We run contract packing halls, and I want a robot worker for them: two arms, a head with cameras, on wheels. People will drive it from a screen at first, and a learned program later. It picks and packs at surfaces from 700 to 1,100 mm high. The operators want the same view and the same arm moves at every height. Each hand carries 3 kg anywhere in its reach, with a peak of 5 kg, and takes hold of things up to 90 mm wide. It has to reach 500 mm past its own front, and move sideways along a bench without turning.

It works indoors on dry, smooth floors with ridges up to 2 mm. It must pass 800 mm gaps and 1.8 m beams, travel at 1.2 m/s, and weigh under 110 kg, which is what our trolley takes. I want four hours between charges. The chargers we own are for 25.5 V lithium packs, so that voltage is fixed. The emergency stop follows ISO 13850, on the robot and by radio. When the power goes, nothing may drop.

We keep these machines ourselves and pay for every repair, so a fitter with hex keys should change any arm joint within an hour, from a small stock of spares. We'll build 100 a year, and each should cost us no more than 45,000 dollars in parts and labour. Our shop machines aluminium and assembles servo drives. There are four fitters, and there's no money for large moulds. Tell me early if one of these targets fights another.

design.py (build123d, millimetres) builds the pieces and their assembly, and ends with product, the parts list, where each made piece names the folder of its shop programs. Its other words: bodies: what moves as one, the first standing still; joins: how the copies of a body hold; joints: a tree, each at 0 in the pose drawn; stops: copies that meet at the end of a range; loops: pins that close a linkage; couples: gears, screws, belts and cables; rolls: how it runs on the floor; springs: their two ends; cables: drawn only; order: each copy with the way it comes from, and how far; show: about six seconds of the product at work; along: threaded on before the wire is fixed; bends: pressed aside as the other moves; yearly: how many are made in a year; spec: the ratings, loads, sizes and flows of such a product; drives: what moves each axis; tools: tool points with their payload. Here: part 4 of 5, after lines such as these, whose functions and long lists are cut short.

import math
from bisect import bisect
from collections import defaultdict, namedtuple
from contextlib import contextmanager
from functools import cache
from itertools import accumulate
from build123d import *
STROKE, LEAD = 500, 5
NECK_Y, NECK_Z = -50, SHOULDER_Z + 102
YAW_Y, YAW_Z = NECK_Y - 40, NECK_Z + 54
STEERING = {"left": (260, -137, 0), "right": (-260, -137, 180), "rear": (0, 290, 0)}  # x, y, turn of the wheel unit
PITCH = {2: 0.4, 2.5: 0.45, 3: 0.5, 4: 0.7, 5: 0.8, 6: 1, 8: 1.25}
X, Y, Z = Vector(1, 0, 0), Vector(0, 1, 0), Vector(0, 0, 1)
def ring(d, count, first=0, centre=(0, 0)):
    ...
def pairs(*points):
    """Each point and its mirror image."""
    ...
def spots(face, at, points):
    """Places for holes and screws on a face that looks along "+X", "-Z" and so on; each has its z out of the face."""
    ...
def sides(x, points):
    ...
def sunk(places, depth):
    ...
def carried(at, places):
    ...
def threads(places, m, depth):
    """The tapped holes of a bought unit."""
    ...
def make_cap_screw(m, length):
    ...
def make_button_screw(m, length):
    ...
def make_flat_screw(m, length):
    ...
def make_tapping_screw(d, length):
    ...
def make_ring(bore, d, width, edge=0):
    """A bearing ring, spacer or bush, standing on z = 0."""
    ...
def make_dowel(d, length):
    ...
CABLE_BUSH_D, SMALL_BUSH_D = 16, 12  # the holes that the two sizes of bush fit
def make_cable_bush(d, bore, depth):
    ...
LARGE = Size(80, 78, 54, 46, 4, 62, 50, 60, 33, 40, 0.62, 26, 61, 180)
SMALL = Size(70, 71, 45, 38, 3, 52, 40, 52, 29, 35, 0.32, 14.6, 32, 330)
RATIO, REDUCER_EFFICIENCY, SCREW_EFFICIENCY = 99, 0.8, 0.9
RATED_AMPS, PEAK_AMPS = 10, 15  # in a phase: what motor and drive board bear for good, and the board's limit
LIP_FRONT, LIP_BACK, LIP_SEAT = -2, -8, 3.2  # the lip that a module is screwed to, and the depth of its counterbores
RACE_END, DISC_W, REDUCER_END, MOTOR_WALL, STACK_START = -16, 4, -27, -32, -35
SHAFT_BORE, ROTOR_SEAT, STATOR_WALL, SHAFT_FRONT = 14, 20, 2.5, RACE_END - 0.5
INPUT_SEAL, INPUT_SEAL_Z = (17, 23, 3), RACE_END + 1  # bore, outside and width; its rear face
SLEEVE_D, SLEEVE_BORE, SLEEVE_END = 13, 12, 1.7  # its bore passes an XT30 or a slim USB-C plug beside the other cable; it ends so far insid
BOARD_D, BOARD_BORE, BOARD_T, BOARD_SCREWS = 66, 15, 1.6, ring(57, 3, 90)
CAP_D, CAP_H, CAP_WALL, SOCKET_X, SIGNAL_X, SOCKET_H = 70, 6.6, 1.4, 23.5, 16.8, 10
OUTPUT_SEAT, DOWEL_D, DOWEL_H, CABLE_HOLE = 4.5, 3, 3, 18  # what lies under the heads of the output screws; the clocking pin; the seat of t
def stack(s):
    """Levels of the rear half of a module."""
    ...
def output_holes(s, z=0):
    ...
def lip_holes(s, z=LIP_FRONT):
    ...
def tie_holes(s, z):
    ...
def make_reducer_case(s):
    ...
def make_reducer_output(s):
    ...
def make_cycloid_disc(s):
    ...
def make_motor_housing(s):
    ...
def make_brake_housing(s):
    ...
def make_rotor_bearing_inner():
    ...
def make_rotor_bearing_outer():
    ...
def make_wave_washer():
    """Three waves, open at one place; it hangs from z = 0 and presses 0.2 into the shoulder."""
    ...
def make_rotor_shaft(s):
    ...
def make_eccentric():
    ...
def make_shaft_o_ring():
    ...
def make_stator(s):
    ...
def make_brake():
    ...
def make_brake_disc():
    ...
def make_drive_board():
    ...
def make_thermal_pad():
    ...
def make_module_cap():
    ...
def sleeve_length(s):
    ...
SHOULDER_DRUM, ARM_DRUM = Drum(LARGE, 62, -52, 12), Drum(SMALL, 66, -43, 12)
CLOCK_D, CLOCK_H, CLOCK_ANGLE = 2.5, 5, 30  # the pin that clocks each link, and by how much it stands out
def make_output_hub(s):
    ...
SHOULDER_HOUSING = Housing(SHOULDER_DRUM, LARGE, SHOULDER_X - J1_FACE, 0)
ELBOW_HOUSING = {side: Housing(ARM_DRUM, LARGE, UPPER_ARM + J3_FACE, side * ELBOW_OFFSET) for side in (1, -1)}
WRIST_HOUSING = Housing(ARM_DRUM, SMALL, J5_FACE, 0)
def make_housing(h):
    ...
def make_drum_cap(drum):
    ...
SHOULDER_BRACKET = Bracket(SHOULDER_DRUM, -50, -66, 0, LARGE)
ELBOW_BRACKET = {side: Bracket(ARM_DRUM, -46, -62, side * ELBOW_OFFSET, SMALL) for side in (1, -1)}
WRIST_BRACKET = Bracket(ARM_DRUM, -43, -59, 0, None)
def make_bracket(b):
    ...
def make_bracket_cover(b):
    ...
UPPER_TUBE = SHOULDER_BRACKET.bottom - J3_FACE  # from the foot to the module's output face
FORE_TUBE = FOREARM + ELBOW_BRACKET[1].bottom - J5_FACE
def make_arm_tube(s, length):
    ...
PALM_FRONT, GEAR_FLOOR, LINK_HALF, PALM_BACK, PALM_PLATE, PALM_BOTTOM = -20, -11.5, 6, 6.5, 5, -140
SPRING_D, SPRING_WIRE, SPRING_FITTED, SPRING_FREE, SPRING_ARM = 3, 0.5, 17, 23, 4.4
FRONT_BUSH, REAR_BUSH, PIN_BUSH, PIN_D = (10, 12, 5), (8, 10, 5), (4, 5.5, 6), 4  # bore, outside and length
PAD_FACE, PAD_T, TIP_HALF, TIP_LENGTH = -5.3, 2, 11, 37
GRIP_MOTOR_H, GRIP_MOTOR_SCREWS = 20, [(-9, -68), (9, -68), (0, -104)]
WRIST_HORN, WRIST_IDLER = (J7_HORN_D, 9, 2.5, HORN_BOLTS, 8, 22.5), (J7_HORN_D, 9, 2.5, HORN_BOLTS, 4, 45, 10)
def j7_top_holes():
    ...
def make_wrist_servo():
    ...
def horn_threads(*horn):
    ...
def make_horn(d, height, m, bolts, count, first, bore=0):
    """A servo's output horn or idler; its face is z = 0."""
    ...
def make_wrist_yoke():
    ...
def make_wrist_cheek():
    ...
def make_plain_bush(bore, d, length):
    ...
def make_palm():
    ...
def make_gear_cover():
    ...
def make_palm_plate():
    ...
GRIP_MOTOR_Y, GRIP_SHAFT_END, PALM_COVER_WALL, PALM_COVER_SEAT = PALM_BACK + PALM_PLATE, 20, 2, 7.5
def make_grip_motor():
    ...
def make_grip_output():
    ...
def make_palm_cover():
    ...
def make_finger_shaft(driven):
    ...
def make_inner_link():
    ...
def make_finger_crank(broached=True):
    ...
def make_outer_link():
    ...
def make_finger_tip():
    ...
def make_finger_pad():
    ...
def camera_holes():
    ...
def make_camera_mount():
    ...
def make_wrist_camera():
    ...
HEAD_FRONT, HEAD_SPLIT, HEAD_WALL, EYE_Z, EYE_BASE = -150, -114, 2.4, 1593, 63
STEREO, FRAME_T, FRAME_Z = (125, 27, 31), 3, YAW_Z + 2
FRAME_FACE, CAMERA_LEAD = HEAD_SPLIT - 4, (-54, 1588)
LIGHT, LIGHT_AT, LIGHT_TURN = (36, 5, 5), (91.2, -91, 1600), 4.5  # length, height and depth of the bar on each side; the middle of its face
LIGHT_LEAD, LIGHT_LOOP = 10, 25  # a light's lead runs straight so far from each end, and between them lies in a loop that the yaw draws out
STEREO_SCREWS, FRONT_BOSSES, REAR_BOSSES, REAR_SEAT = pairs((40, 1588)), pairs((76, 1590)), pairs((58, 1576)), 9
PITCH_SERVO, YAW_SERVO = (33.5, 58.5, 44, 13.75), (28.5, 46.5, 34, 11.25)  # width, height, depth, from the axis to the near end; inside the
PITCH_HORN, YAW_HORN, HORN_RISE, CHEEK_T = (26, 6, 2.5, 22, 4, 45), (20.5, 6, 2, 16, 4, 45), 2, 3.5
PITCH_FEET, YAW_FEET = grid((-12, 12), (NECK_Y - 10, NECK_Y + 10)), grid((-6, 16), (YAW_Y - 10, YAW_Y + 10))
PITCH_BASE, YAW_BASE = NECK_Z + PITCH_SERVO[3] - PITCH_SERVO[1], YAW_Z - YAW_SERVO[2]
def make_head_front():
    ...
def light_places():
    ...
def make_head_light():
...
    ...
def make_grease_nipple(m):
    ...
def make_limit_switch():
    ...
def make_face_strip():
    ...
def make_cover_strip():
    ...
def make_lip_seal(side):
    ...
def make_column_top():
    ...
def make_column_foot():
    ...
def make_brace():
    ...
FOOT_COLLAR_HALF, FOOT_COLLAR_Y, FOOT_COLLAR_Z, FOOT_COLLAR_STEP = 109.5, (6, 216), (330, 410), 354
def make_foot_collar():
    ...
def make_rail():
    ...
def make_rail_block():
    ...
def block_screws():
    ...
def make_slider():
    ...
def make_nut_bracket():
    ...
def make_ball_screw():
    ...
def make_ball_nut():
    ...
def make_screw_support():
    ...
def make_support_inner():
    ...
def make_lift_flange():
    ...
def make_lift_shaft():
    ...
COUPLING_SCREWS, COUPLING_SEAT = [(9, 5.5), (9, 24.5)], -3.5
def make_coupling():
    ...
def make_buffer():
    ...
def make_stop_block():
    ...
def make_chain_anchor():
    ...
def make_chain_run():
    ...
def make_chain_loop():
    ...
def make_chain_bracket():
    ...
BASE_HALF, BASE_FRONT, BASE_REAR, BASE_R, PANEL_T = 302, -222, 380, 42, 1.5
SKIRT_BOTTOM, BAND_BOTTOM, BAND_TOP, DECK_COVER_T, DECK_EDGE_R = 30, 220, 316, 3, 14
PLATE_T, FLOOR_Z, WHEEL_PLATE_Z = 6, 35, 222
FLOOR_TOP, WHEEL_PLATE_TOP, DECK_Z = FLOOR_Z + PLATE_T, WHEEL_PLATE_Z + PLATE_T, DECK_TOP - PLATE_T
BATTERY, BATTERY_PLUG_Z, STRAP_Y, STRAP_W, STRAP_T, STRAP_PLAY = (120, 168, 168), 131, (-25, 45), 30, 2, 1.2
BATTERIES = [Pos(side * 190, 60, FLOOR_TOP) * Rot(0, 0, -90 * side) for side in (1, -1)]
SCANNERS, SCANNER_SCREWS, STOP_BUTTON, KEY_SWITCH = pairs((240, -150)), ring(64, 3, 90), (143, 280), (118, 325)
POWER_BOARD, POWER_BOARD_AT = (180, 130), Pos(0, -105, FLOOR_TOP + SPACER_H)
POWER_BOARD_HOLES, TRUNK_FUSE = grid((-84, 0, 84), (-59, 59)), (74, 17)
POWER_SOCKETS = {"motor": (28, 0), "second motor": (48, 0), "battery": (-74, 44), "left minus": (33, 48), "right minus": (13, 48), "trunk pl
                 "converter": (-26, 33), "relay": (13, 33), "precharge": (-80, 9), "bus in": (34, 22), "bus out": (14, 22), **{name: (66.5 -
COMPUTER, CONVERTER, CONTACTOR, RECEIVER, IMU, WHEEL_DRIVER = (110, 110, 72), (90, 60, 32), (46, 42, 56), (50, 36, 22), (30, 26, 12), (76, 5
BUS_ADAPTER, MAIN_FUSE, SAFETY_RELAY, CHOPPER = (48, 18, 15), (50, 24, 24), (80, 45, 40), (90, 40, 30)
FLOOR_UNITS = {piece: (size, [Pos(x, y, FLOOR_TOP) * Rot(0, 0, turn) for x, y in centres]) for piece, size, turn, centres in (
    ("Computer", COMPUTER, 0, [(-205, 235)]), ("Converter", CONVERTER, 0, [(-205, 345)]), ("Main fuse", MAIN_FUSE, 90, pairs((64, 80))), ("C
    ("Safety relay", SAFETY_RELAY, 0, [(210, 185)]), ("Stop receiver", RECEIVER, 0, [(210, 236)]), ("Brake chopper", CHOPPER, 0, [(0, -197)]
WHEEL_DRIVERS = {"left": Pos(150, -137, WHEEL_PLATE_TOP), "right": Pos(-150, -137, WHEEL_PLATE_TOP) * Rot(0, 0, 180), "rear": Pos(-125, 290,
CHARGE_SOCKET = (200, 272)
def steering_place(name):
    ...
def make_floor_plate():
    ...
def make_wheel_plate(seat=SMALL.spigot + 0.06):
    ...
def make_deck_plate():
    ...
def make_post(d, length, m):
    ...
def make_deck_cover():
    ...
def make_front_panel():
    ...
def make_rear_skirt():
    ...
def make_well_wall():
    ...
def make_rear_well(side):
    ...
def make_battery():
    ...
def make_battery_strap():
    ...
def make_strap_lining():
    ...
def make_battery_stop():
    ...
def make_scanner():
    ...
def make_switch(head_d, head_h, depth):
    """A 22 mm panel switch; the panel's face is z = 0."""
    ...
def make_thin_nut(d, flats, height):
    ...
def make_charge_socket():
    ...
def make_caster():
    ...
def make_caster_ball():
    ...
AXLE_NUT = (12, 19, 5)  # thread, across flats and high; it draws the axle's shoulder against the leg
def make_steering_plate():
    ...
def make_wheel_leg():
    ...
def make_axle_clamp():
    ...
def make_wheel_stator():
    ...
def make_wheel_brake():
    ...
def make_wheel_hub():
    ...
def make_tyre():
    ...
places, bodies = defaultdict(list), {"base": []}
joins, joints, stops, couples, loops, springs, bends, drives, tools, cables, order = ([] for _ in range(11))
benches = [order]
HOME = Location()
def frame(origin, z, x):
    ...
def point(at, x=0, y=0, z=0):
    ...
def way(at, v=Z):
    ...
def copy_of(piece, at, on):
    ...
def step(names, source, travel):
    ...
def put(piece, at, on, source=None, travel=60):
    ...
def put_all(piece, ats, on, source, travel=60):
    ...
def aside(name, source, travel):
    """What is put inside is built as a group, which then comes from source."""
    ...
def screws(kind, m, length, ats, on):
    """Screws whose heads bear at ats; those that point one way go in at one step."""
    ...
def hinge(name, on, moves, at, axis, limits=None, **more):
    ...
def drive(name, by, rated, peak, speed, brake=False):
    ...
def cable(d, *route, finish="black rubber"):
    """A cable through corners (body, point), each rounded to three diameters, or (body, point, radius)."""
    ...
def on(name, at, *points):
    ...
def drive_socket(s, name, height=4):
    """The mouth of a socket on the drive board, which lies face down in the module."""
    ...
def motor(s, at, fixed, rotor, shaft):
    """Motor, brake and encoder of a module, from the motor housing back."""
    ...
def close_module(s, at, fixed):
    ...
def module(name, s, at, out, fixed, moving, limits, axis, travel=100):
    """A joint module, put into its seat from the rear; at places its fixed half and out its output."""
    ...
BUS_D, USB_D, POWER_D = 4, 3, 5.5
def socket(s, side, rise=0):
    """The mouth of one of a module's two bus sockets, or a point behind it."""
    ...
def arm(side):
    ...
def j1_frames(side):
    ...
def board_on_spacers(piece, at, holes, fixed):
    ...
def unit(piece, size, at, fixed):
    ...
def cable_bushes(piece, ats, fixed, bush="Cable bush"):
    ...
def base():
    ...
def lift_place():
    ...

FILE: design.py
def lift():
    axis, at = Pos(0, SCREW_Y, 0), lift_place()
    with aside("column", Z, 100):
        column = put("Column", HOME, "base")
        for ends in column_dowels():
            joins.extend([pin, column, "press"] for pin in put_all("Column dowel", sunk(ends, COLUMN_DOWEL_H), "base", way(ends[0]), 20))
        for z in SWITCH_Z[::-1]:
            put("Limit switch", Pos(SWITCH_X, RAW_LEDGE, z), "base", Z, COLUMN_TOP - z + 50)
        screws("Cap", 3, 16, switch_holes(RAW_LEDGE - SWITCH_W), "base")
        put_all("Rail", [Pos(x, LEDGE_Y, RAIL_Z) for x in (RAIL_X, -RAIL_X)], "base", -Y, 60)
        screws("Cap", 4, 16, sunk(rail_holes(), -9.7), "base")
        for k, z in enumerate(BLOCK_Z):
            for name, x, port in zip(("left", "right"), (RAIL_X, -RAIL_X), block_ports()):
                with aside(f"{name} block {k + 1}", Z, COLUMN_TOP - z + 50):
                    put("Rail block", Pos(x, LEDGE_Y, z), "torso")
                    put("Block nipple", Pos(x, LEDGE_Y, z) * port, "torso", way(port), 15)
        for x in (BUFFER_AT[0], -BUFFER_AT[0]):
            put("Stop block", Pos(x, 0, 0), "base", -Y, 60)
        screws("Cap", 5, 25, spots("-Y", SLIDER_BACK - SLIDER_T + 22, pairs(*STOP_BOLTS)), "base")
        lower_buffer, _ = put_all("Buffer", [Pos(x, y, STOP_TOP) for x, y in pairs(BUFFER_AT)], "base", Z, 15)
        with aside("ball screw", -Y, 90):
            screw, nut = step([copy_of("Ball screw", axis, "lift screw"), copy_of("Ball nut", axis * Pos(0, 0, NUT_Z), "torso")], None, 0)
            put("Nut nipple", axis * Pos(0, 0, NUT_Z) * nut_port()[0], "torso", way(nut_port()[0]), 15)
            put("Nut bracket", HOME, "torso", Z, 200)
            screws("Cap", 5, 20, spots("-Z", NUT_Z - NUT_FLANGE_T, NUT_BOLTS), "torso")
            step([copy_of("Screw support", HOME, "base"), copy_of("Support bearings", axis * Pos(0, 0, SUPPORT_Z), "lift screw")], -Z, 70)
            coupling = put("Coupling", axis * Pos(0, 0, FOOT_TOP + 2), "lift screw", -Z, 30)
            lower, upper = carried(axis * Pos(0, 0, FOOT_TOP + 2), spots("-Y", COUPLING_SEAT, COUPLING_SCREWS))
            screws("Cap", 3, 10, [upper], "lift screw")
        screws("Flat", 5, 16, spots("+Y", COLUMN_BACK, SUPPORT_BOLTS), "base")
        slider = put("Slider", HOME, "torso", -Y, 40)
        screws("Cap", 4, 12, sunk(block_screws(), 5), "torso")
        screws("Cap", 5, 16, spots("-Y", SLIDER_BACK - SLIDER_T + 5.5, NUT_BRACKET_BOLTS), "torso")
        top_inner, _ = step([copy_of("Top bearing inner", axis * Pos(0, 0, COLUMN_TOP), "lift screw"), copy_of("Top bearing outer", axis * Pos(0, 0, COLUMN_TOP), "base")], Z, 20)
        with aside("column top", Z, 50):
            put("Column top", HOME, "base")
            upper_buffer, _ = put_all("Buffer", [Pos(x, y, COLUMN_TOP) * Rot(180, 0, 0) for x, y in pairs(BUFFER_AT)], "base", -Z, 15)
        screws("Cap", 6, 16, spots("+Z", COLUMN_TOP + TOP_T - 6.5, COLUMN_BOLTS), "base")
        with aside("column foot", -Z, 30):
            put("Column foot", HOME, "base")
            with aside("lift motor", -Z, 50):
                stator, magnets, spindle = motor(LARGE, at, "base", "lift screw", "Lift shaft")
                put("Lift flange", at, "base", Z, 50)
                close_module(LARGE, at, "base")
            screws("Cap", 4, 16, carried(axis, spots("+Z", FOOT_TOP - 6, LIFT_BOLTS)), "base")
        screws("Cap", 8, 25, spots("-Z", DECK_TOP + 8.5, COLUMN_BOLTS), "base")
        screws("Cap", 3, 10, [lower], "lift screw")
        for side in (1, -1):
            put("Brace", Pos(side * COLUMN_HALF, BRACE_Y, 0) * Rot(0, 0, 90 - 90 * side), "base", X * side, 60)
            screws("Cap", 5, 12, sunk(brace_holes(side), -4), "base")
        screws("Cap", 6, 20, spots("-Z", DECK_TOP + 7, pairs(*((x, BRACE_Y) for x in BRACE_FEET))), "base")
        cable_bushes(column, grease_holes(), "base", "Blanking plug")
        with aside("cover strip", -Y, 50):
            strip = put("Cover strip", HOME, "base")
            for piece, side in (("Left lip seal", X), ("Right lip seal", -X)):
                seal = put(piece, HOME, "base", side, 15)
                joins.append([seal, strip, "glue"])
                bends.append([seal, slider])
        put_all("Face strip", [HOME, Pos(0, 2 * COLUMN_FRONT - STRIP_T, 0) * Rot(0, 0, 180)], "base", -Y, 50)
        screws("Button", 3, 8, spots("-Y", COLUMN_FRONT - STRIP_T, COVER_STRIP_SCREWS + pairs(*STRIP_SCREWS)), "base")
    screws("Cap", 8, 35, spots("+Z", FOOT_TOP, FOOT_BOLTS), "base")
    benches[-1].append({"put": [copy_of("Chain loop", HOME, "base"), copy_of("Chain run", HOME, "torso")], "in_place": "threaded"})
    screws("Button", 3, 6, spots("+Y", CHAIN_FIXED + CHAIN_EAR, CHAIN_END_SCREWS), "base")
    put("Foot collar", HOME, "base", Z, COLUMN_TOP - DECK_TOP + 30)
    screws("Button", 3, 8, sides(FOOT_COLLAR_HALF, FOOT_COLLAR_SCREWS), "base")
    joins.extend([[coupling, screw, "clamp"], [coupling, spindle, "clamp"], [top_inner, screw, "press"]])
    joints.append({"name": "lift", "type": "slide", "on": "base", "moves": "torso", "at": [0, SCREW_Y, NUT_Z], "axis": [0, 0, 1], "range": [-STROKE - OVERTRAVEL, OVERTRAVEL],
                   "after": {"left elbow bend": -90, "right elbow bend": -90}})  # hanging hands would reach the deck first
    stops.extend({"joint": "lift", "at": end, "between": [slider, buffer]} for end, buffer in zip(joints[-1]["range"], (lower_buffer, upper_buffer)))
    hinge("lift screw", "base", "lift screw", at.position, Z)
    couples.append({"follows": "lift screw", "drive": "lift", "ratio": -360 / LEAD, "between": [screw, nut], "unit": True})
    per_amp = LARGE.torque / RATED_AMPS * 2000 * math.pi / LEAD * SCREW_EFFICIENCY
    drive("lift", [stator, magnets], round(per_amp * RATED_AMPS, -1), round(per_amp * PEAK_AMPS, -1), 200, True)


def pitch_faces(out, points):
    return spots("+X", CHEEK_X + out, points) + spots("-X", IDLER_X - out, points)


def torso():
    with aside("torso", -Y, 60):
        put("Back plate", HOME, "torso")
        for side, name in ((1, "left"), (-1, "right")):
            at, out = j1_frames(side)
            with aside(f"{name} shoulder mount", -Y, 60):
                place = out * Rot(0, 0, 180)
                mount = put("Shoulder mount", place, "torso")
                joins.extend([pin, mount, "press"] for pin in put_all("Mount dowel", carried(place, sunk(mount_holes(MOUNT_DOWELS), BACK_T)), "torso", Y, 20))
                module(f"{name} shoulder pitch", LARGE, at, out, "torso", f"{name} shoulder", (-180, 180), X)
        screws("Cap", 6, 16, spots("+Y", BACK_Y + BACK_T - 6, pairs(*MOUNT_BOLTS)), "torso")
        board_on_spacers("Hub board", hub_board_place(), HUB_BOARD_HOLES, "torso")
        unit("USB hub", USB_HUB, usb_hub_place(), "torso")
        with aside("neck mount", Z, 30):
            put("Neck mount", HOME, "torso")
            horns = pitch_faces(0, [(NECK_Y, NECK_Z)])
            by = step([copy_of("Pitch servo", HOME, "torso"), *(copy_of("Pitch horn", frame(p.position, way(p), Y), "neck") for p in horns)], Z, 20)
            screws("Cap", 2.5, 10, spots("-Z", PITCH_BASE - 6, PITCH_FEET), "torso")
            put("Neck collar", HOME, "torso", Z, 80)
            screws("Tapping", 2.9, 16, spots("-Z", BACK_TOP, COLLAR_SCREWS), "torso")
        screws("Cap", 5, 12, spots("+Z", BACK_TOP + NECK_MOUNT_T - 4, NECK_BOLTS), "torso")
        put("Rear cover", HOME, "torso", Y, 110)
        screws("Button", 4, 12, spots("+Y", BACK_Y + BACK_T + 4, COVER_BOSSES), "torso")
        put("Chain anchor", HOME, "torso", Y, 30)
        screws("Cap", 4, 20, spots("-Y", BACK_Y, ANCHOR_SCREWS), "torso")
    screws("Cap", 4, 20, spots("-Y", BACK_Y, RIB_SCREWS), "torso")
    screws("Cap", 3, 8, spots("-Z", ANCHOR_Z[0] - CHAIN_EAR, CHAIN_TOP_SCREWS), "torso")
    hinge("head pitch", "torso", "neck", (0, NECK_Y, NECK_Z), X, (-13, 40))
    drive("head pitch", by[:2], 1.2, 6, 300)


def head():
    with aside("chest", -Y, 120):
        shell = put("Chest shell", HOME, "torso")
        joins.extend([put(f"{name} chest rib", HOME, "torso", Y, 110), shell, "glue"] for name in ("Upper", "Middle", "Lower"))
    benches[-1].append({"put": [copy_of("Waist cover", HOME, "torso")], "path": [[0, BOSS_PILOT[1] + 0.2, 0], [0, 0, -110]]})
    screws("Tapping", 2.9, 16, chest_bosses(BOSS_SEAT), "torso")
    with aside("neck", Z, 50):
        put("Neck bracket", HOME, "neck")
        by = step([copy_of("Yaw servo", HOME, "neck"), copy_of("Yaw horn", Pos(0, YAW_Y, FRAME_Z), "head")], Z, 20)
        screws("Cap", 2.5, 8, spots("-Z", YAW_BASE - SHELF_T, YAW_FEET), "neck")
    screws("Cap", 2.5, 8, pitch_faces(CHEEK_T, ring(PITCH_HORN[3], 4, 45, (NECK_Y, NECK_Z))), "neck")
    with aside("face", -Y, 60):
        put("Head frame", HOME, "head")
        step([copy_of("Stereo camera", HOME, "head"), *(copy_of("Camera lens", p, "head") for p in spots("-Y", HEAD_FRONT + 1.5, pairs((EYE_BASE / 2, EYE_Z))))], -Y, 20)
        screws("Button", 3, 8, spots("+Y", FRAME_FACE + FRAME_T, STEREO_SCREWS), "head")
        shell = put("Head front", HOME, "head", -Y, 50)
        screws("Tapping", 2.9, 9.5, spots("+Y", FRAME_FACE + FRAME_T, FRONT_BOSSES), "head")
        joins.append([put("Face", HOME, "head", -Y, 10), shell, "glue"])
    screws("Cap", 2, 6, spots("+Z", FRAME_Z + FRAME_T, ring(YAW_HORN[3], 4, 45, (0, YAW_Y))), "head")
    with aside("back of the head", Y, 110):
        shell = put("Head rear", HOME, "head")
        joins.extend([put("Head light", place, "head", way(place), 10), shell, "glue"] for place in light_places())
    screws("Cap", 3, 12, spots("+Y", FRAME_FACE + FRAME_T + REAR_SEAT, REAR_BOSSES), "head")
    hinge("head yaw", "neck", "head", (0, YAW_Y, YAW_Z), Z, (-20, 20))
    drive("head yaw", by, 0.6, 3, 300)


def power_socket(name, level):
    """From a socket or stud of the power board up to a level."""
    start = point(POWER_BOARD_AT, *POWER_SOCKETS[name], BOARD_T + SOCKET_H)
    return [tuple(start), (start.X, start.Y, level)]


def terminal(piece, x=0, y=0, k=0):
    """A point on top of one of the units on the floor plate."""
    size, ats = FLOOR_UNITS[piece]
    return tuple(point(ats[k], x, y, size[2]))


def computer_port(x, z, face=-1):
    """On the computer's front, or on its back; x is from its middle."""
    return (*terminal("Computer", x, face * COMPUTER[1] / 2)[:2], z)


AISLE_Y = 140  # behind the packs, cables cross from the rear bays to the middle


def base_wiring():
    """Nothing crosses the shaft under the column's front, into which the chain's loop sinks."""
    red = "red plastic"

    def run(d, start, level, *corners, finish="black rubber"):
        """From start up or down to a level, through corners (x, y) on it, and up or down to the last one."""
        start = power_socket(start, level)[0] if isinstance(start, str) else tuple(start)
        *corners, end = map(tuple, corners)
        route = [start, *((*p[:2], level) for p in (start, *corners, end)), end]
        cable(d, *on("base", HOME, *(p for p, before in zip(route, [None] + route) if p != before)), finish=finish)

    for k, (at, side, name) in enumerate(zip(BATTERIES, (1, -1), ("left", "right"))):
        plus, minus = (tuple(point(at, side * x, -BATTERY[1] / 2 - 12, BATTERY_PLUG_Z)) for x in (-14, 10))
        run(POWER_D, plus, plus[2], terminal("Main fuse", -6, k=k), finish=red)
        run(POWER_D, f"{name} minus", minus[2], (side * 74, 0), (side * 74, minus[1]), minus)
    run(POWER_D, terminal("Main fuse", -18, -5), 128, (72, -20), terminal("Contactor", 14, 4), finish=red)
    run(POWER_D, terminal("Main fuse", -18, -4, k=1), 120, (-66, -10), (70, -30), terminal("Contactor", 14, 11), finish=red)
    run(POWER_D, "battery", 132, terminal("Main fuse", -18, 5, k=1), finish=red)
    run(8, terminal("Contactor", -14, 2), 125, terminal("Contactor", 14, 2, k=1), finish=red)
    run(POWER_D, "precharge", 144, (-50, -86), terminal("Contactor", -14, 13), finish=red)
    run(POWER_D, "motor", 134, (85, -112), terminal("Contactor", -14, 2, k=1), finish=red)
    run(POWER_D, "second motor", 120, (85, -120), terminal("Contactor", -14, 11, k=1), finish=red)
    run(5, "charge", CHARGE_SOCKET[1], (130, 30), (CHARGE_SOCKET[0], 200), (CHARGE_SOCKET[0], BASE_REAR - 25, CHARGE_SOCKET[1]), finish=red)
    run(4, "key", 250, (112, -20), (112, 232), (KEY_SWITCH[0] - 4, KEY_SWITCH[1], DECK_TOP - 40))
    run(3, (KEY_SWITCH[0] + 4, KEY_SWITCH[1], DECK_TOP - 40), 243, (160, 300), terminal("Safety relay", 30, 8))
    run(4, (*STOP_BUTTON, DECK_TOP - 48), 258, terminal("Stop receiver", 15))
    run(4, terminal("Stop receiver", -5), 97, terminal("Safety relay", -5, 12))
    for k, level in enumerate((108, 112)):
        run(3, terminal("Contactor", 0, -14, k=k), level, (130 + 5 * k, -40), (92, -20), (92, AISLE_Y), (165, AISLE_Y), terminal("Safety relay", -10 + 25 * k, -12))
    run(4, "relay", 102, (86, -20), (86, AISLE_Y + 5), (155, AISLE_Y + 5), terminal("Safety relay", -32, -12))
    run(5, "converter", 124, (-92, 0), (-92, AISLE_Y + 4), (-142, AISLE_Y + 4), (-142, 310), terminal("Converter", 36))
    run(4, terminal("Converter", -30), 100, computer_port(-30, 100, 1))
    run(4, "bus in", 86, terminal("Bus adapter", 14))
    run(4, "chopper", 96, terminal("Brake chopper", POWER_SOCKETS["chopper"][0]))
    run(BUS_D, "lift", 196, point(lift_place(), *socket(LARGE, 1)))
    for name, via in (("left", []), ("right", []), ("rear", [(-118, -40), (-118, 232)])):
        run(BUS_D, f"{name} steering", DECK_Z - 12, *via, point(steering_place(name), *socket(SMALL, 1)))
        run(BUS_D, f"{name} wheel", 280, *via, point(WHEEL_DRIVERS[name], -25, 22, WHEEL_DRIVER[2]))
    for start, x, z in ((terminal("Inertial unit"), 36, 82), (terminal("Bus adapter", -14), 24, 90)):
        port = computer_port(x, z)
        run(USB_D, start, z, (-88, 10), (-88, AISLE_Y), (port[0], AISLE_Y), port)
    for (x, y), via, place in zip(SCANNERS, ([(110, -14), (-134, -14)], []), (-10, -30)):
        port = computer_port(place, 95)
        route = [(x, y), *via, (port[0], AISLE_Y - 5)]
        cable(USB_D, *on("base", HOME, (x, y, DECK_TOP + DECK_COVER_T), *((*p, DECK_Z - 5) for p in route), (*route[-1], port[2]), port))
    for z, lane in zip(SWITCH_Z, (-2, 2)):
        x, y, end = SWITCH_LEAD[0], SWITCH_LEAD[1] + lane, point(lift_place(), *drive_socket(LARGE, "limits")) + (lane, 0, 0)
        start = [(SWITCH_X, RAW_LEDGE - SWITCH_W / 2, z - down) for down in (36, 50)]
        cable(USB_D, *on("base", HOME, *start, (x, y, z - 80), *((*p, 244 + lane) for p in ((x, y), (42, 186), (end.X, end.Y))), tuple(end)))


def trunk(d, lane, riser, start, end):
    """Up through the deck at x = riser, over into the cable chain, and through the back plate; lane: its x in the chain."""
    fixed, top, turn = CHAIN_Y - 2 * CHAIN_R, CHAIN_END + 23 + (abs(riser) - 46) * 0.8, sum(TRUNK_WINDOW) / 2 - 5
    loop = [("base", (lane, y, CHAIN_LOOP - CHAIN_R), CHAIN_R) for y in (fixed, CHAIN_Y)]
    cable(d, *on("base", HOME, *start, (riser, fixed + 6, start[-1][2]), (riser, fixed + 6, top), (lane, fixed, top)), *loop, *on("torso", HOME, (lane, CHAIN_Y, turn), (lane, end[0][1].Y, turn)), *end,
          finish="#c4c2be plastic")


def torso_wiring():
    def hub(name, out=44):
        return on("torso", hub_board_place(), *((*HUB_SOCKETS[name], BOARD_T + SOCKET_H + z) for z in (0, out)))

    def port(x, y, out=46):
        return on("torso", usb_hub_place(), (x, y, USB_HUB[2]), (x, y, USB_HUB[2] + out))

    trunk(POWER_D, 10.5, 46, power_socket("trunk plus", 150), hub("plus", 56)[::-1])
    trunk(POWER_D, 4.5, 56, power_socket("trunk minus", 160), hub("minus", 56)[::-1])
    trunk(5, -2, -56, power_socket("bus out", 186), hub("bus", 66)[::-1])
    x, y, z = computer_port(10, 105)
    trunk(4.5, -8, -46, [(x, y, z), (x, AISLE_Y, z), (-46, AISLE_Y, z)], port(-7, -8)[::-1])
    cable(USB_D, *hub("cameras", 24), *port(-20, 8, 24)[::-1])
    for side, name in ((1, "left"), (-1, "right")):
        cable(BUS_D, *hub(name, 56), *on("torso", j1_frames(side)[0], socket(LARGE, 1, 55), socket(LARGE, 1)))
    neck, servo = NECK_Y + 27, NECK_Y + PITCH_SERVO[0] / 2
    cable(USB_D, *hub("head", 30), *on("torso", HOME, (7, neck, BACK_TOP - 12), (7, neck, NECK_Z - 30), (7, servo, NECK_Z - 30)))
    cable(USB_D, *on("torso", HOME, (-7, servo, NECK_Z - 14), (-7, neck, NECK_Z - 14)), *on("neck", HOME, (-7, neck, YAW_BASE + 15), (-7, YAW_Y + YAW_SERVO[0] / 2, YAW_BASE + 15)))
    for place, x in zip(sunk(light_places(), LIGHT[2]), (YAW_SERVO[1] - YAW_SERVO[3], -YAW_SERVO[3])):
        bend, level = x + math.copysign(LIGHT_LEAD, x), YAW_Z - 4
        loop = ("neck", (bend, YAW_Y + LIGHT_LOOP, level)), ("head", point(place, z=-LIGHT_LEAD) + Y * LIGHT_LOOP)
        cable(USB_D, *on("neck", HOME, (x, YAW_Y, level), (bend, YAW_Y, level)), *loop, *on("head", place, (0, 0, -LIGHT_LEAD), (0, 0, 0)))
    cable(USB_D, *port(0, 8, 70), *on("torso", HOME, (0, neck, BACK_TOP - 12), (0, neck, NECK_Z)), *on("head", HOME, (0, neck, CAMERA_LEAD[1]), (CAMERA_LEAD[0], -70, CAMERA_LEAD[1]), (CAMERA_LEAD[0], FRAME_FACE, CAMERA_LEAD[1])))


base()
lift()
torso()

arm(1)
arm(-1)
head()
base_wiring()
torso_wiring()

if __name__ == "__main__":
    assembly = Compound(children=[
        *[at * make_reducer_case(LARGE) for at in places["Reducer case 80"]],  # Reducer case 80
        *[at * make_reducer_output(LARGE) for at in places["Reducer output 80"]],  # Reducer output 80
        *[at * make_cycloid_disc(LARGE) for at in places["Cycloid disc 80"]],  # Cycloid disc 80
        *[at * make_ring(LARGE.race + 8.06, LARGE.race + 16, 8) for at in places["Crossed roller outer 80"]],  # Crossed roller outer 80
        *[at * make_ring(LARGE.race, LARGE.race + 8, 8) for at in places["Crossed roller inner 80"]],  # Crossed roller inner 80
        *[at * make_ring(LARGE.flange, LARGE.flange + 5, 4) for at in places["Lip seal 80"]],  # Lip seal 80
        *[at * make_ring(*INPUT_SEAL) for at in places["Input seal 80"]],  # Input seal 80
        *[at * make_shaft_o_ring() for at in places["Shaft O-ring 80"]],  # Shaft O-ring 80
        *[at * make_eccentric() for at in places["Eccentric 80"]],  # Eccentric 80
        *[at * make_motor_housing(LARGE) for at in places["Motor housing 80"]],  # Motor housing 80
        *[at * make_brake_housing(LARGE) for at in places["Brake housing 80"]],  # Brake housing 80
        *[at * make_rotor_shaft(LARGE) for at in places["Rotor shaft 80"]],  # Rotor shaft 80
        *[at * make_stator(LARGE) for at in places["Stator 80"]],  # Stator 80
        *[at * make_ring(ROTOR_SEAT, LARGE.rotor, STACK_START - stack(LARGE).stack_end) for at in places["Rotor magnets 80"]],  # Rotor magnets 80
        *[at * make_ring(SLEEVE_BORE, SLEEVE_D, sleeve_length(LARGE)) for at in places["Cable sleeve 80"]],  # Cable sleeve 80
        *[at * make_reducer_case(SMALL) for at in places["Reducer case 70"]],  # Reducer case 70
        *[at * make_reducer_output(SMALL) for at in places["Reducer output 70"]],  # Reducer output 70
        *[at * make_cycloid_disc(SMALL) for at in places["Cycloid disc 70"]],  # Cycloid disc 70
        *[at * make_ring(SMALL.race + 8.06, SMALL.race + 16, 8) for at in places["Crossed roller outer 70"]],  # Crossed roller outer 70
        *[at * make_ring(SMALL.race, SMALL.race + 8, 8) for at in places["Crossed roller inner 70"]],  # Crossed roller inner 70
        *[at * make_ring(SMALL.flange, SMALL.flange + 5, 4) for at in places["Lip seal 70"]],  # Lip seal 70
        *[at * make_ring(*INPUT_SEAL) for at in places["Input seal 70"]],  # Input seal 70
        *[at * make_shaft_o_ring() for at in places["Shaft O-ring 70"]],  # Shaft O-ring 70
        *[at * make_eccentric() for at in places["Eccentric 70"]],  # Eccentric 70
        *[at * make_motor_housing(SMALL) for at in places["Motor housing 70"]],  # Motor housing 70
        *[at * make_brake_housing(SMALL) for at in places["Brake housing 70"]],  # Brake housing 70
        *[at * make_rotor_shaft(SMALL) for at in places["Rotor shaft 70"]],  # Rotor shaft 70
        *[at * make_stator(SMALL) for at in places["Stator 70"]],  # Stator 70
        *[at * make_ring(ROTOR_SEAT, SMALL.rotor, STACK_START - stack(SMALL).stack_end) for at in places["Rotor magnets 70"]],  # Rotor magnets 70
        *[at * make_ring(SLEEVE_BORE, SLEEVE_D, sleeve_length(SMALL)) for at in places["Cable sleeve 70"]],  # Cable sleeve 70
        *[at * make_rotor_bearing_inner() for at in places["Rotor bearing inner"]],  # Rotor bearing inner
        *[at * make_rotor_bearing_outer() for at in places["Rotor bearing outer"]],  # Rotor bearing outer
        *[at * make_wave_washer() for at in places["Wave washer"]],  # Wave washer
        *[at * make_brake() for at in places["Brake"]],  # Brake
        *[at * make_brake_disc() for at in places["Brake disc"]],  # Brake disc
        *[at * make_brake() for at in places["Small brake"]],  # Small brake
        *[at * make_brake_disc() for at in places["Small brake disc"]],  # Small brake disc
        *[at * make_ring(17.05, 28, 2) for at in places["Encoder ring"]],  # Encoder ring
        *[at * make_thermal_pad() for at in places["Thermal pad"]],  # Thermal pad
        *[at * make_drive_board() for at in places["Drive board"]],  # Drive board
        *[at * make_module_cap() for at in places["Module cap"]],  # Module cap
        *[at * make_output_hub(LARGE) for at in places["Output hub 80"]],  # Output hub 80
        *[at * make_output_hub(SMALL) for at in places["Output hub 70"]],  # Output hub 70
        *[at * make_dowel(CLOCK_D, 2 * CLOCK_H) for at in places["Clocking pin"]],  # Clocking pin
        *[at * make_housing(SHOULDER_HOUSING) for at in places["Shoulder housing"]],  # Shoulder housing
        places["Left elbow housing"][0] * make_housing(ELBOW_HOUSING[1]),  # Left elbow housing-1
        places["Right elbow housing"][0] * make_housing(ELBOW_HOUSING[-1]),  # Right elbow housing-1
        *[at * make_housing(WRIST_HOUSING) for at in places["Wrist housing"]],  # Wrist housing
        *[at * make_drum_cap(SHOULDER_DRUM) for at in places["Shoulder cap"]],  # Shoulder cap
        *[at * make_drum_cap(ARM_DRUM) for at in places["Drum cap"]],  # Drum cap
        *[at * make_bracket(SHOULDER_BRACKET) for at in places["Shoulder bracket"]],  # Shoulder bracket
        *[at * make_bracket_cover(SHOULDER_BRACKET) for at in places["Shoulder bracket cover"]],  # Shoulder bracket cover
        places["Left elbow bracket"][0] * make_bracket(ELBOW_BRACKET[1]),  # Left elbow bracket-1
        places["Left elbow bracket cover"][0] * make_bracket_cover(ELBOW_BRACKET[1]),  # Left elbow bracket cover-1
        places["Right elbow bracket"][0] * make_bracket(ELBOW_BRACKET[-1]),  # Right elbow bracket-1
        places["Right elbow bracket cover"][0] * make_bracket_cover(ELBOW_BRACKET[-1]),  # Right elbow bracket cover-1
        *[at * make_bracket(WRIST_BRACKET) for at in places["Wrist bracket"]],  # Wrist bracket
        *[at * make_bracket_cover(WRIST_BRACKET) for at in places["Wrist bracket cover"]],  # Wrist bracket cover
        *[at * make_arm_tube(LARGE, UPPER_TUBE) for at in places["Upper arm tube"]],  # Upper arm tube
        *[at * make_arm_tube(SMALL, FORE_TUBE) for at in places["Forearm tube"]],  # Forearm tube
        *[at * make_wrist_servo() for at in places["Wrist servo"]],  # Wrist servo
        *[at * make_horn(*WRIST_HORN) for at in places["Wrist horn"]],  # Wrist horn
        *[at * make_horn(*WRIST_IDLER) for at in places["Wrist idler"]],  # Wrist idler
        *[at * make_wrist_yoke() for at in places["Wrist yoke"]],  # Wrist yoke
        *[at * make_wrist_cheek() for at in places["Wrist cheek"]],  # Wrist cheek
        *[at * make_palm() for at in places["Palm"]],  # Palm
        *[at * make_palm_plate() for at in places["Palm plate"]],  # Palm plate
        *[at * make_gear_cover() for at in places["Gear cover"]],  # Gear cover
        *[at * make_palm_cover() for at in places["Palm cover"]],  # Palm cover
        *[at * make_grip_motor() for at in places["Grip motor"]],  # Grip motor
        *[at * make_grip_output() for at in places["Grip motor output"]],  # Grip motor output
        *[at * make_finger_shaft(True) for at in places["Driving gear"]],  # Driving gear
        *[at * make_finger_shaft(False) for at in places["Following gear"]],  # Following gear
        *[at * make_inner_link() for at in places["Inner link"]],  # Inner link
        *[at * make_outer_link() for at in places["Outer link"]],  # Outer link
        *[at * make_finger_crank() for at in places["Finger crank"]],  # Finger crank
        *[at * make_ring(SPRING_D - 2 * SPRING_WIRE, SPRING_D, SPRING_FITTED) for at in places["Knee spring"]],  # Knee spring
        *[at * make_dowel(PIN_D, 2 * LINK_HALF) for at in places["Knee pin"]],  # Knee pin
        *[at * make_plain_bush(*PIN_BUSH) for at in places["Pin bush"]],  # Pin bush
        *[at * make_plain_bush(*FRONT_BUSH) for at in places["Front bush"]],  # Front bush
        *[at * make_plain_bush(*REAR_BUSH) for at in places["Rear bush"]],  # Rear bush
        *[at * make_finger_tip() for at in places["Finger tip"]],  # Finger tip
        *[at * make_finger_pad() for at in places["Finger pad"]],  # Finger pad
        *[at * make_dowel(PIN_D, 2 * TIP_HALF) for at in places["Tip pin"]],  # Tip pin
        *[at * make_dowel(PIN_D, 22) for at in places["Palm pin"]],  # Palm pin
        *[at * make_dowel(PIN_D, 12) for at in places["Palm dowel"]],  # Palm dowel
        *[at * make_camera_mount() for at in places["Camera mount"]],  # Camera mount
        *[at * make_wrist_camera() for at in places["Wrist camera"]],  # Wrist camera
        places["Head front"][0] * make_head_front(),  # Head front-1
        places["Head rear"][0] * make_head_rear(),  # Head rear-1
        places["Face"][0] * make_face(),  # Face-1
        *[at * make_head_light() for at in places["Head light"]],  # Head light
        places["Stereo camera"][0] * make_stereo_camera(),  # Stereo camera-1
        *[at * make_lens() for at in places["Camera lens"]],  # Camera lens
        places["Head frame"][0] * make_head_frame(),  # Head frame-1
        places["Pitch servo"][0] * make_pitch_servo(),  # Pitch servo-1
        *[at * make_horn(*PITCH_HORN) for at in places["Pitch horn"]],  # Pitch horn
        places["Yaw servo"][0] * make_yaw_servo(),  # Yaw servo-1
        places["Yaw horn"][0] * make_horn(*YAW_HORN),  # Yaw horn-1
        places["Neck bracket"][0] * make_neck_bracket(),  # Neck bracket-1
        places["Back plate"][0] * make_back_plate(),  # Back plate-1
        *[at * make_shoulder_mount() for at in places["Shoulder mount"]],  # Shoulder mount
        places["Neck mount"][0] * make_neck_mount(),  # Neck mount-1
        places["Column foot"][0] * make_column_foot(),  # Column foot-1
        *[at * make_brace() for at in places["Brace"]],  # Brace
        places["Lift flange"][0] * make_lift_flange(),  # Lift flange-1
        *[at * make_steering_plate() for at in places["Steering plate"]],  # Steering plate
        places["Column top"][0] * make_column_top(),  # Column top-1
        places["Slider"][0] * make_slider(),  # Slider-1
        places["Nut bracket"][0] * make_nut_bracket(),  # Nut bracket-1
        *[at * make_stop_block() for at in places["Stop block"]],  # Stop block
        places["Chain anchor"][0] * make_chain_anchor(),  # Chain anchor-1
        *[at * make_axle_clamp() for at in places["Axle clamp"]],  # Axle clamp
        *[at * make_wheel_leg() for at in places["Wheel leg"]],  # Wheel leg
        places["Floor plate"][0] * make_floor_plate(),  # Floor plate-1
        places["Wheel plate"][0] * make_wheel_plate(),  # Wheel plate-1
        places["Deck plate"][0] * make_deck_plate(),  # Deck plate-1
        places["Chest shell"][0] * make_chest_shell(),  # Chest shell-1
        places["Upper chest rib"][0] * make_chest_rib(*CHEST_BOSSES[0]),  # Upper chest rib-1
        places["Middle chest rib"][0] * make_chest_rib(*CHEST_BOSSES[2]),  # Middle chest rib-1
        places["Lower chest rib"][0] * make_chest_rib(*WAIST_BOSSES[0]),  # Lower chest rib-1
        places["Rear cover"][0] * make_rear_cover(),  # Rear cover-1
        places["Waist cover"][0] * make_waist_cover(),  # Waist cover-1
        places["Neck collar"][0] * make_neck_collar(),  # Neck collar-1
        places["Foot collar"][0] * make_foot_collar(),  # Foot collar-1
        places["Deck cover"][0] * make_deck_cover(),  # Deck cover-1
        places["Hub board"][0] * make_board(*HUB_BOARD, tuple(HUB_BOARD_HOLES)),  # Hub board-1
        places["Power board"][0] * make_board(*POWER_BOARD, tuple(POWER_BOARD_HOLES), TRUNK_FUSE),  # Power board-1
        *[at * make_ring(3.2, 6, SPACER_H) for at in places["Spacer"]],  # Spacer
        places["USB hub"][0] * make_unit(USB_HUB),  # USB hub-1
        places["Column"][0] * make_column(),  # Column-1
        *[at * make_face_strip() for at in places["Face strip"]],  # Face strip
        places["Cover strip"][0] * make_cover_strip(),  # Cover strip-1
        places["Left lip seal"][0] * make_lip_seal(1),  # Left lip seal-1
        places["Right lip seal"][0] * make_lip_seal(-1),  # Right lip seal-1
        *[at * make_limit_switch() for at in places["Limit switch"]],  # Limit switch
        *[at * make_dowel(COLUMN_DOWEL_D, 2 * COLUMN_DOWEL_H) for at in places["Column dowel"]],  # Column dowel
        *[at * make_rail() for at in places["Rail"]],  # Rail
        *[at * make_rail_block() for at in places["Rail block"]],  # Rail block
        places["Ball screw"][0] * make_ball_screw(),  # Ball screw-1
        places["Ball nut"][0] * make_ball_nut(),  # Ball nut-1
        places["Nut nipple"][0] * make_grease_nipple(6),  # Nut nipple-1
        *[at * make_grease_nipple(4) for at in places["Block nipple"]],  # Block nipple
        *[at * make_blanking_plug() for at in places["Blanking plug"]],  # Blanking plug
        places["Screw support"][0] * make_screw_support(),  # Screw support-1
        places["Support bearings"][0] * make_support_inner(),  # Support bearings-1
        places["Top bearing inner"][0] * make_ring(10, 15.1, 8),  # Top bearing inner-1
        places["Top bearing outer"][0] * make_ring(15.6, 26, 8, -0.3),  # Top bearing outer-1
        places["Lift shaft"][0] * make_lift_shaft(),  # Lift shaft-1
        places["Coupling"][0] * make_coupling(),  # Coupling-1
        *[at * make_buffer() for at in places["Buffer"]],  # Buffer
        places["Chain loop"][0] * make_chain_loop(),  # Chain loop-1
        places["Chain run"][0] * make_chain_run(),  # Chain run-1
        places["Chain bracket"][0] * make_chain_bracket(),  # Chain bracket-1
        *[at * make_post(16, WHEEL_PLATE_Z - FLOOR_TOP, 6) for at in places["Floor post"]],  # Floor post
        *[at * make_post(16, DECK_Z - WHEEL_PLATE_TOP, 6) for at in places["Deck post"]],  # Deck post
        *[at * make_post(25, DECK_Z - WHEEL_PLATE_TOP, 8) for at in places["Column post"]],  # Column post
        places["Front panel"][0] * make_front_panel(),  # Front panel-1
        places["Rear skirt"][0] * make_rear_skirt(),  # Rear skirt-1
        *[at * make_well_wall() for at in places["Well wall"]],  # Well wall
        places["Left rear well"][0] * make_rear_well(1),  # Left rear well-1
        places["Right rear well"][0] * make_rear_well(-1),  # Right rear well-1
        *[at * make_battery() for at in places["Battery"]],  # Battery
        *[at * make_battery_strap() for at in places["Battery strap"]],  # Battery strap
        *[at * make_strap_lining() for at in places["Strap lining"]],  # Strap lining
        *[at * make_battery_stop() for at in places["Battery stop"]],  # Battery stop
        *[at * make_unit(MAIN_FUSE) for at in places["Main fuse"]],  # Main fuse
        places["Bus adapter"][0] * make_unit(BUS_ADAPTER),  # Bus adapter-1
        *[at * make_cable_bush(SMALL_BUSH_D, 4.5, 4.5) for at in places["Small cable bush"]],  # Small cable bush
        *[at * make_cable_bush(CABLE_BUSH_D, 8, PLATE_T) for at in places["Cable bush"]],  # Cable bush
        *[at * make_ring(SLEEVE_BORE, CABLE_HOLE + 0.2, OUTPUT_SEAT, 1) for at in places["Output bush"]],  # Output bush
        *[at * make_dowel(MOUNT_DOWEL_D, 2 * BACK_T) for at in places["Mount dowel"]],  # Mount dowel
        places["Computer"][0] * make_unit(COMPUTER, 9),  # Computer-1
        places["Converter"][0] * make_unit(CONVERTER, 5),  # Converter-1
        *[at * make_unit(CONTACTOR) for at in places["Contactor"]],  # Contactor
        places["Safety relay"][0] * make_unit(SAFETY_RELAY),  # Safety relay-1
        places["Brake chopper"][0] * make_unit(CHOPPER, 4),  # Brake chopper-1
        places["Stop receiver"][0] * make_unit(RECEIVER),  # Stop receiver-1
        places["Inertial unit"][0] * make_unit(IMU),  # Inertial unit-1
        *[at * make_unit(WHEEL_DRIVER, 4) for at in places["Wheel driver"]],  # Wheel driver
        *[at * make_scanner() for at in places["Scanner"]],  # Scanner
        places["Stop button"][0] * make_switch(38, 36, 48),  # Stop button-1
        places["Key switch"][0] * make_switch(28, 16, 40),  # Key switch-1
        *[at * make_thin_nut(22, 26, 4) for at in places["Panel nut"]],  # Panel nut
        places["Charge socket"][0] * make_charge_socket(),  # Charge socket-1
        *[at * make_caster() for at in places["Tip-over caster"]],  # Tip-over caster
        *[at * make_caster_ball() for at in places["Caster ball"]],  # Caster ball
        *[at * make_wheel_stator() for at in places["Wheel stator"]],  # Wheel stator
        *[at * make_thin_nut(*AXLE_NUT) for at in places["Axle nut"]],  # Axle nut
        *[at * make_wheel_hub() for at in places["Wheel hub"]],  # Wheel hub
        *[at * make_wheel_brake() for at in places["Wheel brake"]],  # Wheel brake
        *[at * make_ring(32, 66, 2) for at in places["Wheel brake disc"]],  # Wheel brake disc
        *[at * make_tyre() for at in places["Tyre"]],  # Tyre
        *[at * make_button_screw(3, 6) for at in places["Button screw M3x6"]],  # Button screw M3x6
        *[at * make_button_screw(3, 8) for at in places["Button screw M3x8"]],  # Button screw M3x8
        *[at * make_button_screw(3, 10) for at in places["Button screw M3x10"]],  # Button screw M3x10
        *[at * make_button_screw(4, 6) for at in places["Button screw M4x6"]],  # Button screw M4x6
        *[at * make_button_screw(4, 12) for at in places["Button screw M4x12"]],  # Button screw M4x12
        *[at * make_cap_screw(2, 6) for at in places["Cap screw M2x6"]],  # Cap screw M2x6
        *[at * make_cap_screw(2.5, 8) for at in places["Cap screw M2.5x8"]],  # Cap screw M2.5x8
        *[at * make_cap_screw(2.5, 10) for at in places["Cap screw M2.5x10"]],  # Cap screw M2.5x10
        *[at * make_cap_screw(2.5, 12) for at in places["Cap screw M2.5x12"]],  # Cap screw M2.5x12
        *[at * make_cap_screw(3, 8) for at in places["Cap screw M3x8"]],  # Cap screw M3x8
        *[at * make_cap_screw(3, 10) for at in places["Cap screw M3x10"]],  # Cap screw M3x10
        *[at * make_cap_screw(3, 12) for at in places["Cap screw M3x12"]],  # Cap screw M3x12
        *[at * make_cap_screw(3, 16) for at in places["Cap screw M3x16"]],  # Cap screw M3x16
        *[at * make_cap_screw(3, 35) for at in places["Cap screw M3x35"]],  # Cap screw M3x35
        *[at * make_cap_screw(3, 40) for at in places["Cap screw M3x40"]],  # Cap screw M3x40
        *[at * make_cap_screw(4, 10) for at in places["Cap screw M4x10"]],  # Cap screw M4x10
        *[at * make_cap_screw(4, 12) for at in places["Cap screw M4x12"]],  # Cap screw M4x12
        *[at * make_cap_screw(4, 16) for at in places["Cap screw M4x16"]],  # Cap screw M4x16
        *[at * make_cap_screw(4, 20) for at in places["Cap screw M4x20"]],  # Cap screw M4x20
        *[at * make_cap_screw(5, 8) for at in places["Cap screw M5x8"]],  # Cap screw M5x8
        *[at * make_cap_screw(5, 12) for at in places["Cap screw M5x12"]],  # Cap screw M5x12
        *[at * make_cap_screw(5, 16) for at in places["Cap screw M5x16"]],  # Cap screw M5x16
        *[at * make_cap_screw(5, 20) for at in places["Cap screw M5x20"]],  # Cap screw M5x20
        *[at * make_cap_screw(5, 25) for at in places["Cap screw M5x25"]],  # Cap screw M5x25
        *[at * make_cap_screw(6, 16) for at in places["Cap screw M6x16"]],  # Cap screw M6x16
        *[at * make_cap_screw(6, 20) for at in places["Cap screw M6x20"]],  # Cap screw M6x20
        *[at * make_cap_screw(6, 25) for at in places["Cap screw M6x25"]],  # Cap screw M6x25
        *[at * make_cap_screw(8, 20) for at in places["Cap screw M8x20"]],  # Cap screw M8x20
        *[at * make_cap_screw(8, 25) for at in places["Cap screw M8x25"]],  # Cap screw M8x25
        *[at * make_cap_screw(8, 35) for at in places["Cap screw M8x35"]],  # Cap screw M8x35
        *[at * make_flat_screw(3, 6) for at in places["Flat screw M3x6"]],  # Flat screw M3x6
        *[at * make_flat_screw(3, 10) for at in places["Flat screw M3x10"]],  # Flat screw M3x10
        *[at * make_flat_screw(4, 12) for at in places["Flat screw M4x12"]],  # Flat screw M4x12
        *[at * make_flat_screw(5, 16) for at in places["Flat screw M5x16"]],  # Flat screw M5x16
        *[at * make_flat_screw(6, 16) for at in places["Flat screw M6x16"]],  # Flat screw M6x16
        *[at * make_tapping_screw(2.9, 9.5) for at in places["Tapping screw ST2.9x9.5"]],  # Tapping screw ST2.9x9.5
        *[at * make_tapping_screw(2.9, 16) for at in places["Tapping screw ST2.9x16"]],  # Tapping screw ST2.9x16
    ])

AL, HARD_AL, SHEET_AL, CAST_AL, SHAFT_STEEL = "aluminium 6061-T6", "aluminium 7075-T6", "aluminium 5052-H32", "aluminium A356", "alloy steel 42CrMo4"
BLACK, PAINT, DARK, WHITE, BRIGHT, STEEL, RUBBER = "#38383a anodised", "#38383a paint", "#38383a plastic", "#f6f6f6 plastic", "#c4c2be anodised", "steel", "black rubber"
REDUCER = {s: f"cycloidal reducer 99:1, {s.d} mm, {s.rated} N m rated and {s.peak} peak, with crossed-roller output bearing, sealed at output and input" for s in (LARGE, SMALL)}
MOTOR = {LARGE: "frameless brushless motor 60 x 19, 24 V 230 W: 0.62 N m continuous at 10 A and 3550 rpm, 1.24 peak at 20 A, with thermistor and MR30 plug",
         SMALL: "frameless brushless motor 52 x 12, 24 V 210 W: 0.32 N m continuous at 10 A and 6250 rpm, 0.64 peak at 20 A, with thermistor and MR30 plug"}
BRAKE = {LARGE: "spring-applied brake 42 x 8, 24 V 4 W, 0.7 N m",  # each holds its reducer's peak torque, and slips before an emergency stop overloads it
         SMALL: "spring-applied brake 42 x 8, 24 V 4 W, 0.35 N m"}
WRIST_SERVO = "servo actuator 42 x 42 x 84, 24 V 20 W, 304:1, with encoder and an idler that floats 0.5 endwise"
GRIP_MOTOR = "gear motor 24 V 10 W, 1181:1, with absolute encoder and driver"
PITCH_MOTOR, YAW_MOTOR = "box servo 33.5 x 58.5 x 44, 24 V 20 W, 152:1, with an idler that floats 0.8 endwise", "box servo 28.5 x 46.5 x 34, 24 V 6 W, 212:1"
STEREO_CAMERA, GUIDE = "stereo camera 125 x 31 x 27, base 63, USB 5 V 2 W", "linear guide HGR15 x 785 with blocks HGH15CA"
BALL_SCREW, SUPPORT = "ball screw SFU1605 x 1166 with flanged nut", "fixed support block 42 x 47 x 30, bore 10, with angular-contact bearings and locknut"
CHAIN = "cable chain 35 x 16, pitch 20, R28, with end brackets and their strain-relief combs"
CASTER = "ball caster 19 mm, flanged, 31 high, 50 kg"
HUB_MOTOR = "brushless hub motor 170 mm with solid tyre, Hall sensors and a spring-applied brake of 2 N m, 24 V 200 W"


def made(name, material, finish):
    return {"folder": name.lower().replace(" ", "_"), "material": material, "finish": finish}


def bought(name, finish, grams, **more):
    return {"bought": name, "finish": finish, "grams": grams, **more}


def fine_thread(male, d, start, end):
    return [{"male": male, "d": d, "pitch": 1, "from": [0, 0, start], "to": [0, 0, end]}]


def stud(m, length):
    return [{"male": True, "d": m, "pitch": PITCH[m], "from": [0, 0, 0], "to": [0, 0, -length]}]


def both(**moves):
    return {f"{side} {joint.replace('_', ' ')}": value for side in ("left", "right") for joint, value in moves.items()}


def twist(arm, forearm):
    """Positive angles turn both arms outward."""
    return {f"{name} {joint} twist": side * angle for side, name in ((1, "left"), (-1, "right")) for joint, angle in (("arm", arm), ("forearm", forearm))}


def steer(angle):
    return {f"{name} steering": angle for name in STEERING}


product = {
    "name": "Dual-arm wheeled worker robot",
    "yearly": 100,
    "pieces": {
        "Reducer case 80": bought(REDUCER[LARGE], STEEL, 190, threads=threads(lip_holes(LARGE, LIP_BACK) + tie_holes(LARGE, REDUCER_END), 3, 7)),
        "Reducer output 80": bought(REDUCER[LARGE], STEEL, 120, threads=threads(output_holes(LARGE), LARGE.screw, 7.5)),
        "Cycloid disc 80": bought(REDUCER[LARGE], STEEL, 45),
        "Crossed roller outer 80": bought(REDUCER[LARGE], STEEL, 45),
        "Crossed roller inner 80": bought(REDUCER[LARGE], STEEL, 37),
        "Lip seal 80": bought(REDUCER[LARGE], RUBBER, 2, material="rubber NBR"),
        "Input seal 80": bought(REDUCER[LARGE], RUBBER, 1, material="rubber FKM"),
        "Shaft O-ring 80": bought(REDUCER[LARGE], RUBBER, 0.1, material="rubber FKM"),
        "Eccentric 80": bought(REDUCER[LARGE], STEEL, 24),
        "Motor housing 80": made("Motor housing 80", AL, BLACK),
        "Brake housing 80": made("Brake housing 80", AL, BLACK),
        "Rotor shaft 80": made("Rotor shaft 80", SHAFT_STEEL, STEEL),
        "Stator 80": bought(MOTOR[LARGE], "copper", 190),
        "Rotor magnets 80": bought(MOTOR[LARGE], "blackened steel", 45),
        "Cable sleeve 80": made("Cable sleeve 80", "stainless steel 304", STEEL),
        "Reducer case 70": bought(REDUCER[SMALL], STEEL, 140, threads=threads(lip_holes(SMALL, LIP_BACK) + tie_holes(SMALL, REDUCER_END), 3, 7)),
        "Reducer output 70": bought(REDUCER[SMALL], STEEL, 75, threads=threads(output_holes(SMALL), SMALL.screw, 7.5)),
        "Cycloid disc 70": bought(REDUCER[SMALL], STEEL, 32),
        "Crossed roller outer 70": bought(REDUCER[SMALL], STEEL, 35),
        "Crossed roller inner 70": bought(REDUCER[SMALL], STEEL, 27),
        "Lip seal 70": bought(REDUCER[SMALL], RUBBER, 2, material="rubber NBR"),
        "Input seal 70": bought(REDUCER[SMALL], RUBBER, 1, material="rubber FKM"),
        "Shaft O-ring 70": bought(REDUCER[SMALL], RUBBER, 0.1, material="rubber FKM"),
        "Eccentric 70": bought(REDUCER[SMALL], STEEL, 24),
        "Motor housing 70": made("Motor housing 70", AL, BLACK),
        "Brake housing 70": made("Brake housing 70", AL, BLACK),
        "Rotor shaft 70": made("Rotor shaft 70", SHAFT_STEEL, STEEL),
        "Stator 70": bought(MOTOR[SMALL], "copper", 85),
        "Rotor magnets 70": bought(MOTOR[SMALL], "blackened steel", 25),
        "Cable sleeve 70": made("Cable sleeve 70", "stainless steel 304", STEEL),
        "Rotor bearing inner": {"bought": "BEARING 6803"},
        "Rotor bearing outer": {"bought": "BEARING 6803"},
        "Wave washer": bought("wave washer 22 x 26 x 0.2, three waves, 2 high when free, 25 N at 1", "blackened steel", 0.2, material="spring steel", flexible=True),
        "Brake": bought(BRAKE[LARGE], STEEL, 62),
        "Brake disc": bought(BRAKE[LARGE], "blackened steel", 10),
        "Small brake": bought(BRAKE[SMALL], STEEL, 62),
        "Small brake disc": bought(BRAKE[SMALL], "blackened steel", 10),
        "Encoder ring": bought("magnetic encoder ring 17 x 28 x 2", "blackened steel", 5),
        "Thermal pad": made("Thermal pad", "silicone", "grey plastic"),
        "Drive board": made("Drive board", "FR4", "green plastic"),
        "Module cap": made("Module cap", "acetal (POM)", DARK),
        "Output hub 80": made("Output hub 80", AL, BLACK),
        "Output hub 70": made("Output hub 70", AL, BLACK),
        "Clocking pin": {"bought": "ISO2338 2.5x10"},
        "Shoulder housing": made("Shoulder housing", CAST_AL, PAINT),
        "Left elbow housing": made("Left elbow housing", CAST_AL, PAINT),
        "Right elbow housing": made("Right elbow housing", CAST_AL, PAINT),
        "Wrist housing": made("Wrist housing", CAST_AL, PAINT),
        "Shoulder cap": made("Shoulder cap", AL, BLACK),
        "Drum cap": made("Drum cap", AL, BLACK),
        "Shoulder bracket": made("Shoulder bracket", AL, BLACK),
        "Shoulder bracket cover": made("Shoulder bracket cover", SHEET_AL, BLACK),
        "Left elbow bracket": made("Left elbow bracket", AL, BLACK),
        "Left elbow bracket cover": made("Left elbow bracket cover", SHEET_AL, BLACK),
        "Right elbow bracket": made("Right elbow bracket", AL, BLACK),
        "Right elbow bracket cover": made("Right elbow bracket cover", SHEET_AL, BLACK),
        "Wrist bracket": made("Wrist bracket", AL, BLACK),
        "Wrist bracket cover": made("Wrist bracket cover", SHEET_AL, BLACK),
        "Upper arm tube": made("Upper arm tube", AL, BLACK),

        "Forearm tube": made("Forearm tube", AL, BLACK),
        "Wrist servo": bought(WRIST_SERVO, BLACK, 305, threads=threads(j7_top_holes(), 3, 7)),
        "Wrist horn": bought(WRIST_SERVO, BLACK, 20, threads=horn_threads(*WRIST_HORN)),
        "Wrist idler": bought(WRIST_SERVO, BLACK, 15, threads=horn_threads(*WRIST_IDLER)),
        "Wrist yoke": made("Wrist yoke", AL, BLACK),
        "Wrist cheek": made("Wrist cheek", AL, BLACK),
        "Palm": made("Palm", AL, BLACK),
        "Palm plate": made("Palm plate", AL, BLACK),
        "Gear cover": made("Gear cover", SHEET_AL, BLACK),
        "Palm cover": made("Palm cover", "ABS", DARK),
        "Grip motor": bought(GRIP_MOTOR, BLACK, 120, threads=threads(spots("-Y", GRIP_MOTOR_Y, GRIP_MOTOR_SCREWS), 3, 7)),
        "Grip motor output": bought(GRIP_MOTOR, STEEL, 18),
        "Driving gear": made("Driving gear", SHAFT_STEEL, "blackened steel"),
        "Following gear": made("Following gear", SHAFT_STEEL, "blackened steel"),
        "Inner link": made("Inner link", HARD_AL, BLACK),
        "Outer link": made("Outer link", HARD_AL, BLACK),
        "Finger crank": made("Finger crank", HARD_AL, BLACK),
        "Knee spring": made("Knee spring", "spring steel", STEEL),
        "Knee pin": {"bought": "ISO2338 4x12"},
        "Pin bush": bought("steel-backed PTFE plain bush 4 x 5.5 x 6", STEEL, 0.5),
        "Front bush": bought("steel-backed PTFE plain bush 10 x 12 x 5", STEEL, 1.2),
        "Rear bush": bought("steel-backed PTFE plain bush 8 x 10 x 5", STEEL, 1),
        "Finger tip": made("Finger tip", AL, BLACK),
        "Finger pad": made("Finger pad", "rubber NBR", RUBBER),
        "Tip pin": {"bought": "ISO2338 4x22"},
        "Palm pin": {"bought": "ISO2338 4x22"},
        "Palm dowel": {"bought": "ISO2338 4x12"},
        "Camera mount": made("Camera mount", SHEET_AL, BLACK),
        "Wrist camera": bought("short-range depth camera 42 x 42 x 23, USB 5 V 2 W", BLACK, 60, threads=threads(camera_holes(), 3, 6)),
        "Head front": made("Head front", "ABS", WHITE),
        "Head rear": made("Head rear", "ABS", WHITE),
        "Face": made("Face", "acrylic", "#262628 plastic"),
        "Head light": bought("LED light bar 36 x 5 x 5 with diffuser, 24 V 0.5 W, RS-485", "#70e6ee plastic", 2),
        "Stereo camera": bought(STEREO_CAMERA, "black plastic", 61, threads=threads(spots("+Y", FRAME_FACE, STEREO_SCREWS), 3, 6)),
        "Camera lens": bought(STEREO_CAMERA, "#55584a plastic", 0.1),
        "Head frame": made("Head frame", SHEET_AL, BLACK),
        "Pitch servo": bought(PITCH_MOTOR, BLACK, 153, threads=threads(spots("-Z", PITCH_BASE, PITCH_FEET), 2.5, 6)),
        "Pitch horn": bought(PITCH_MOTOR, BLACK, 6, threads=horn_threads(*PITCH_HORN)),
        "Yaw servo": bought(YAW_MOTOR, BLACK, 78, threads=threads(spots("-Z", YAW_BASE, YAW_FEET), 2.5, 6)),
        "Yaw horn": bought(YAW_MOTOR, BLACK, 4, threads=horn_threads(*YAW_HORN)),
        "Neck bracket": made("Neck bracket", AL, BLACK),
        "Back plate": made("Back plate", AL, BLACK),
        "Shoulder mount": made("Shoulder mount", AL, BLACK),
        "Neck mount": made("Neck mount", AL, BLACK),
        "Column foot": made("Column foot", AL, BLACK),
        "Brace": made("Brace", AL, BLACK),
        "Lift flange": made("Lift flange", AL, BLACK),
        "Steering plate": made("Steering plate", AL, BRIGHT),
        "Column top": made("Column top", AL, BRIGHT),
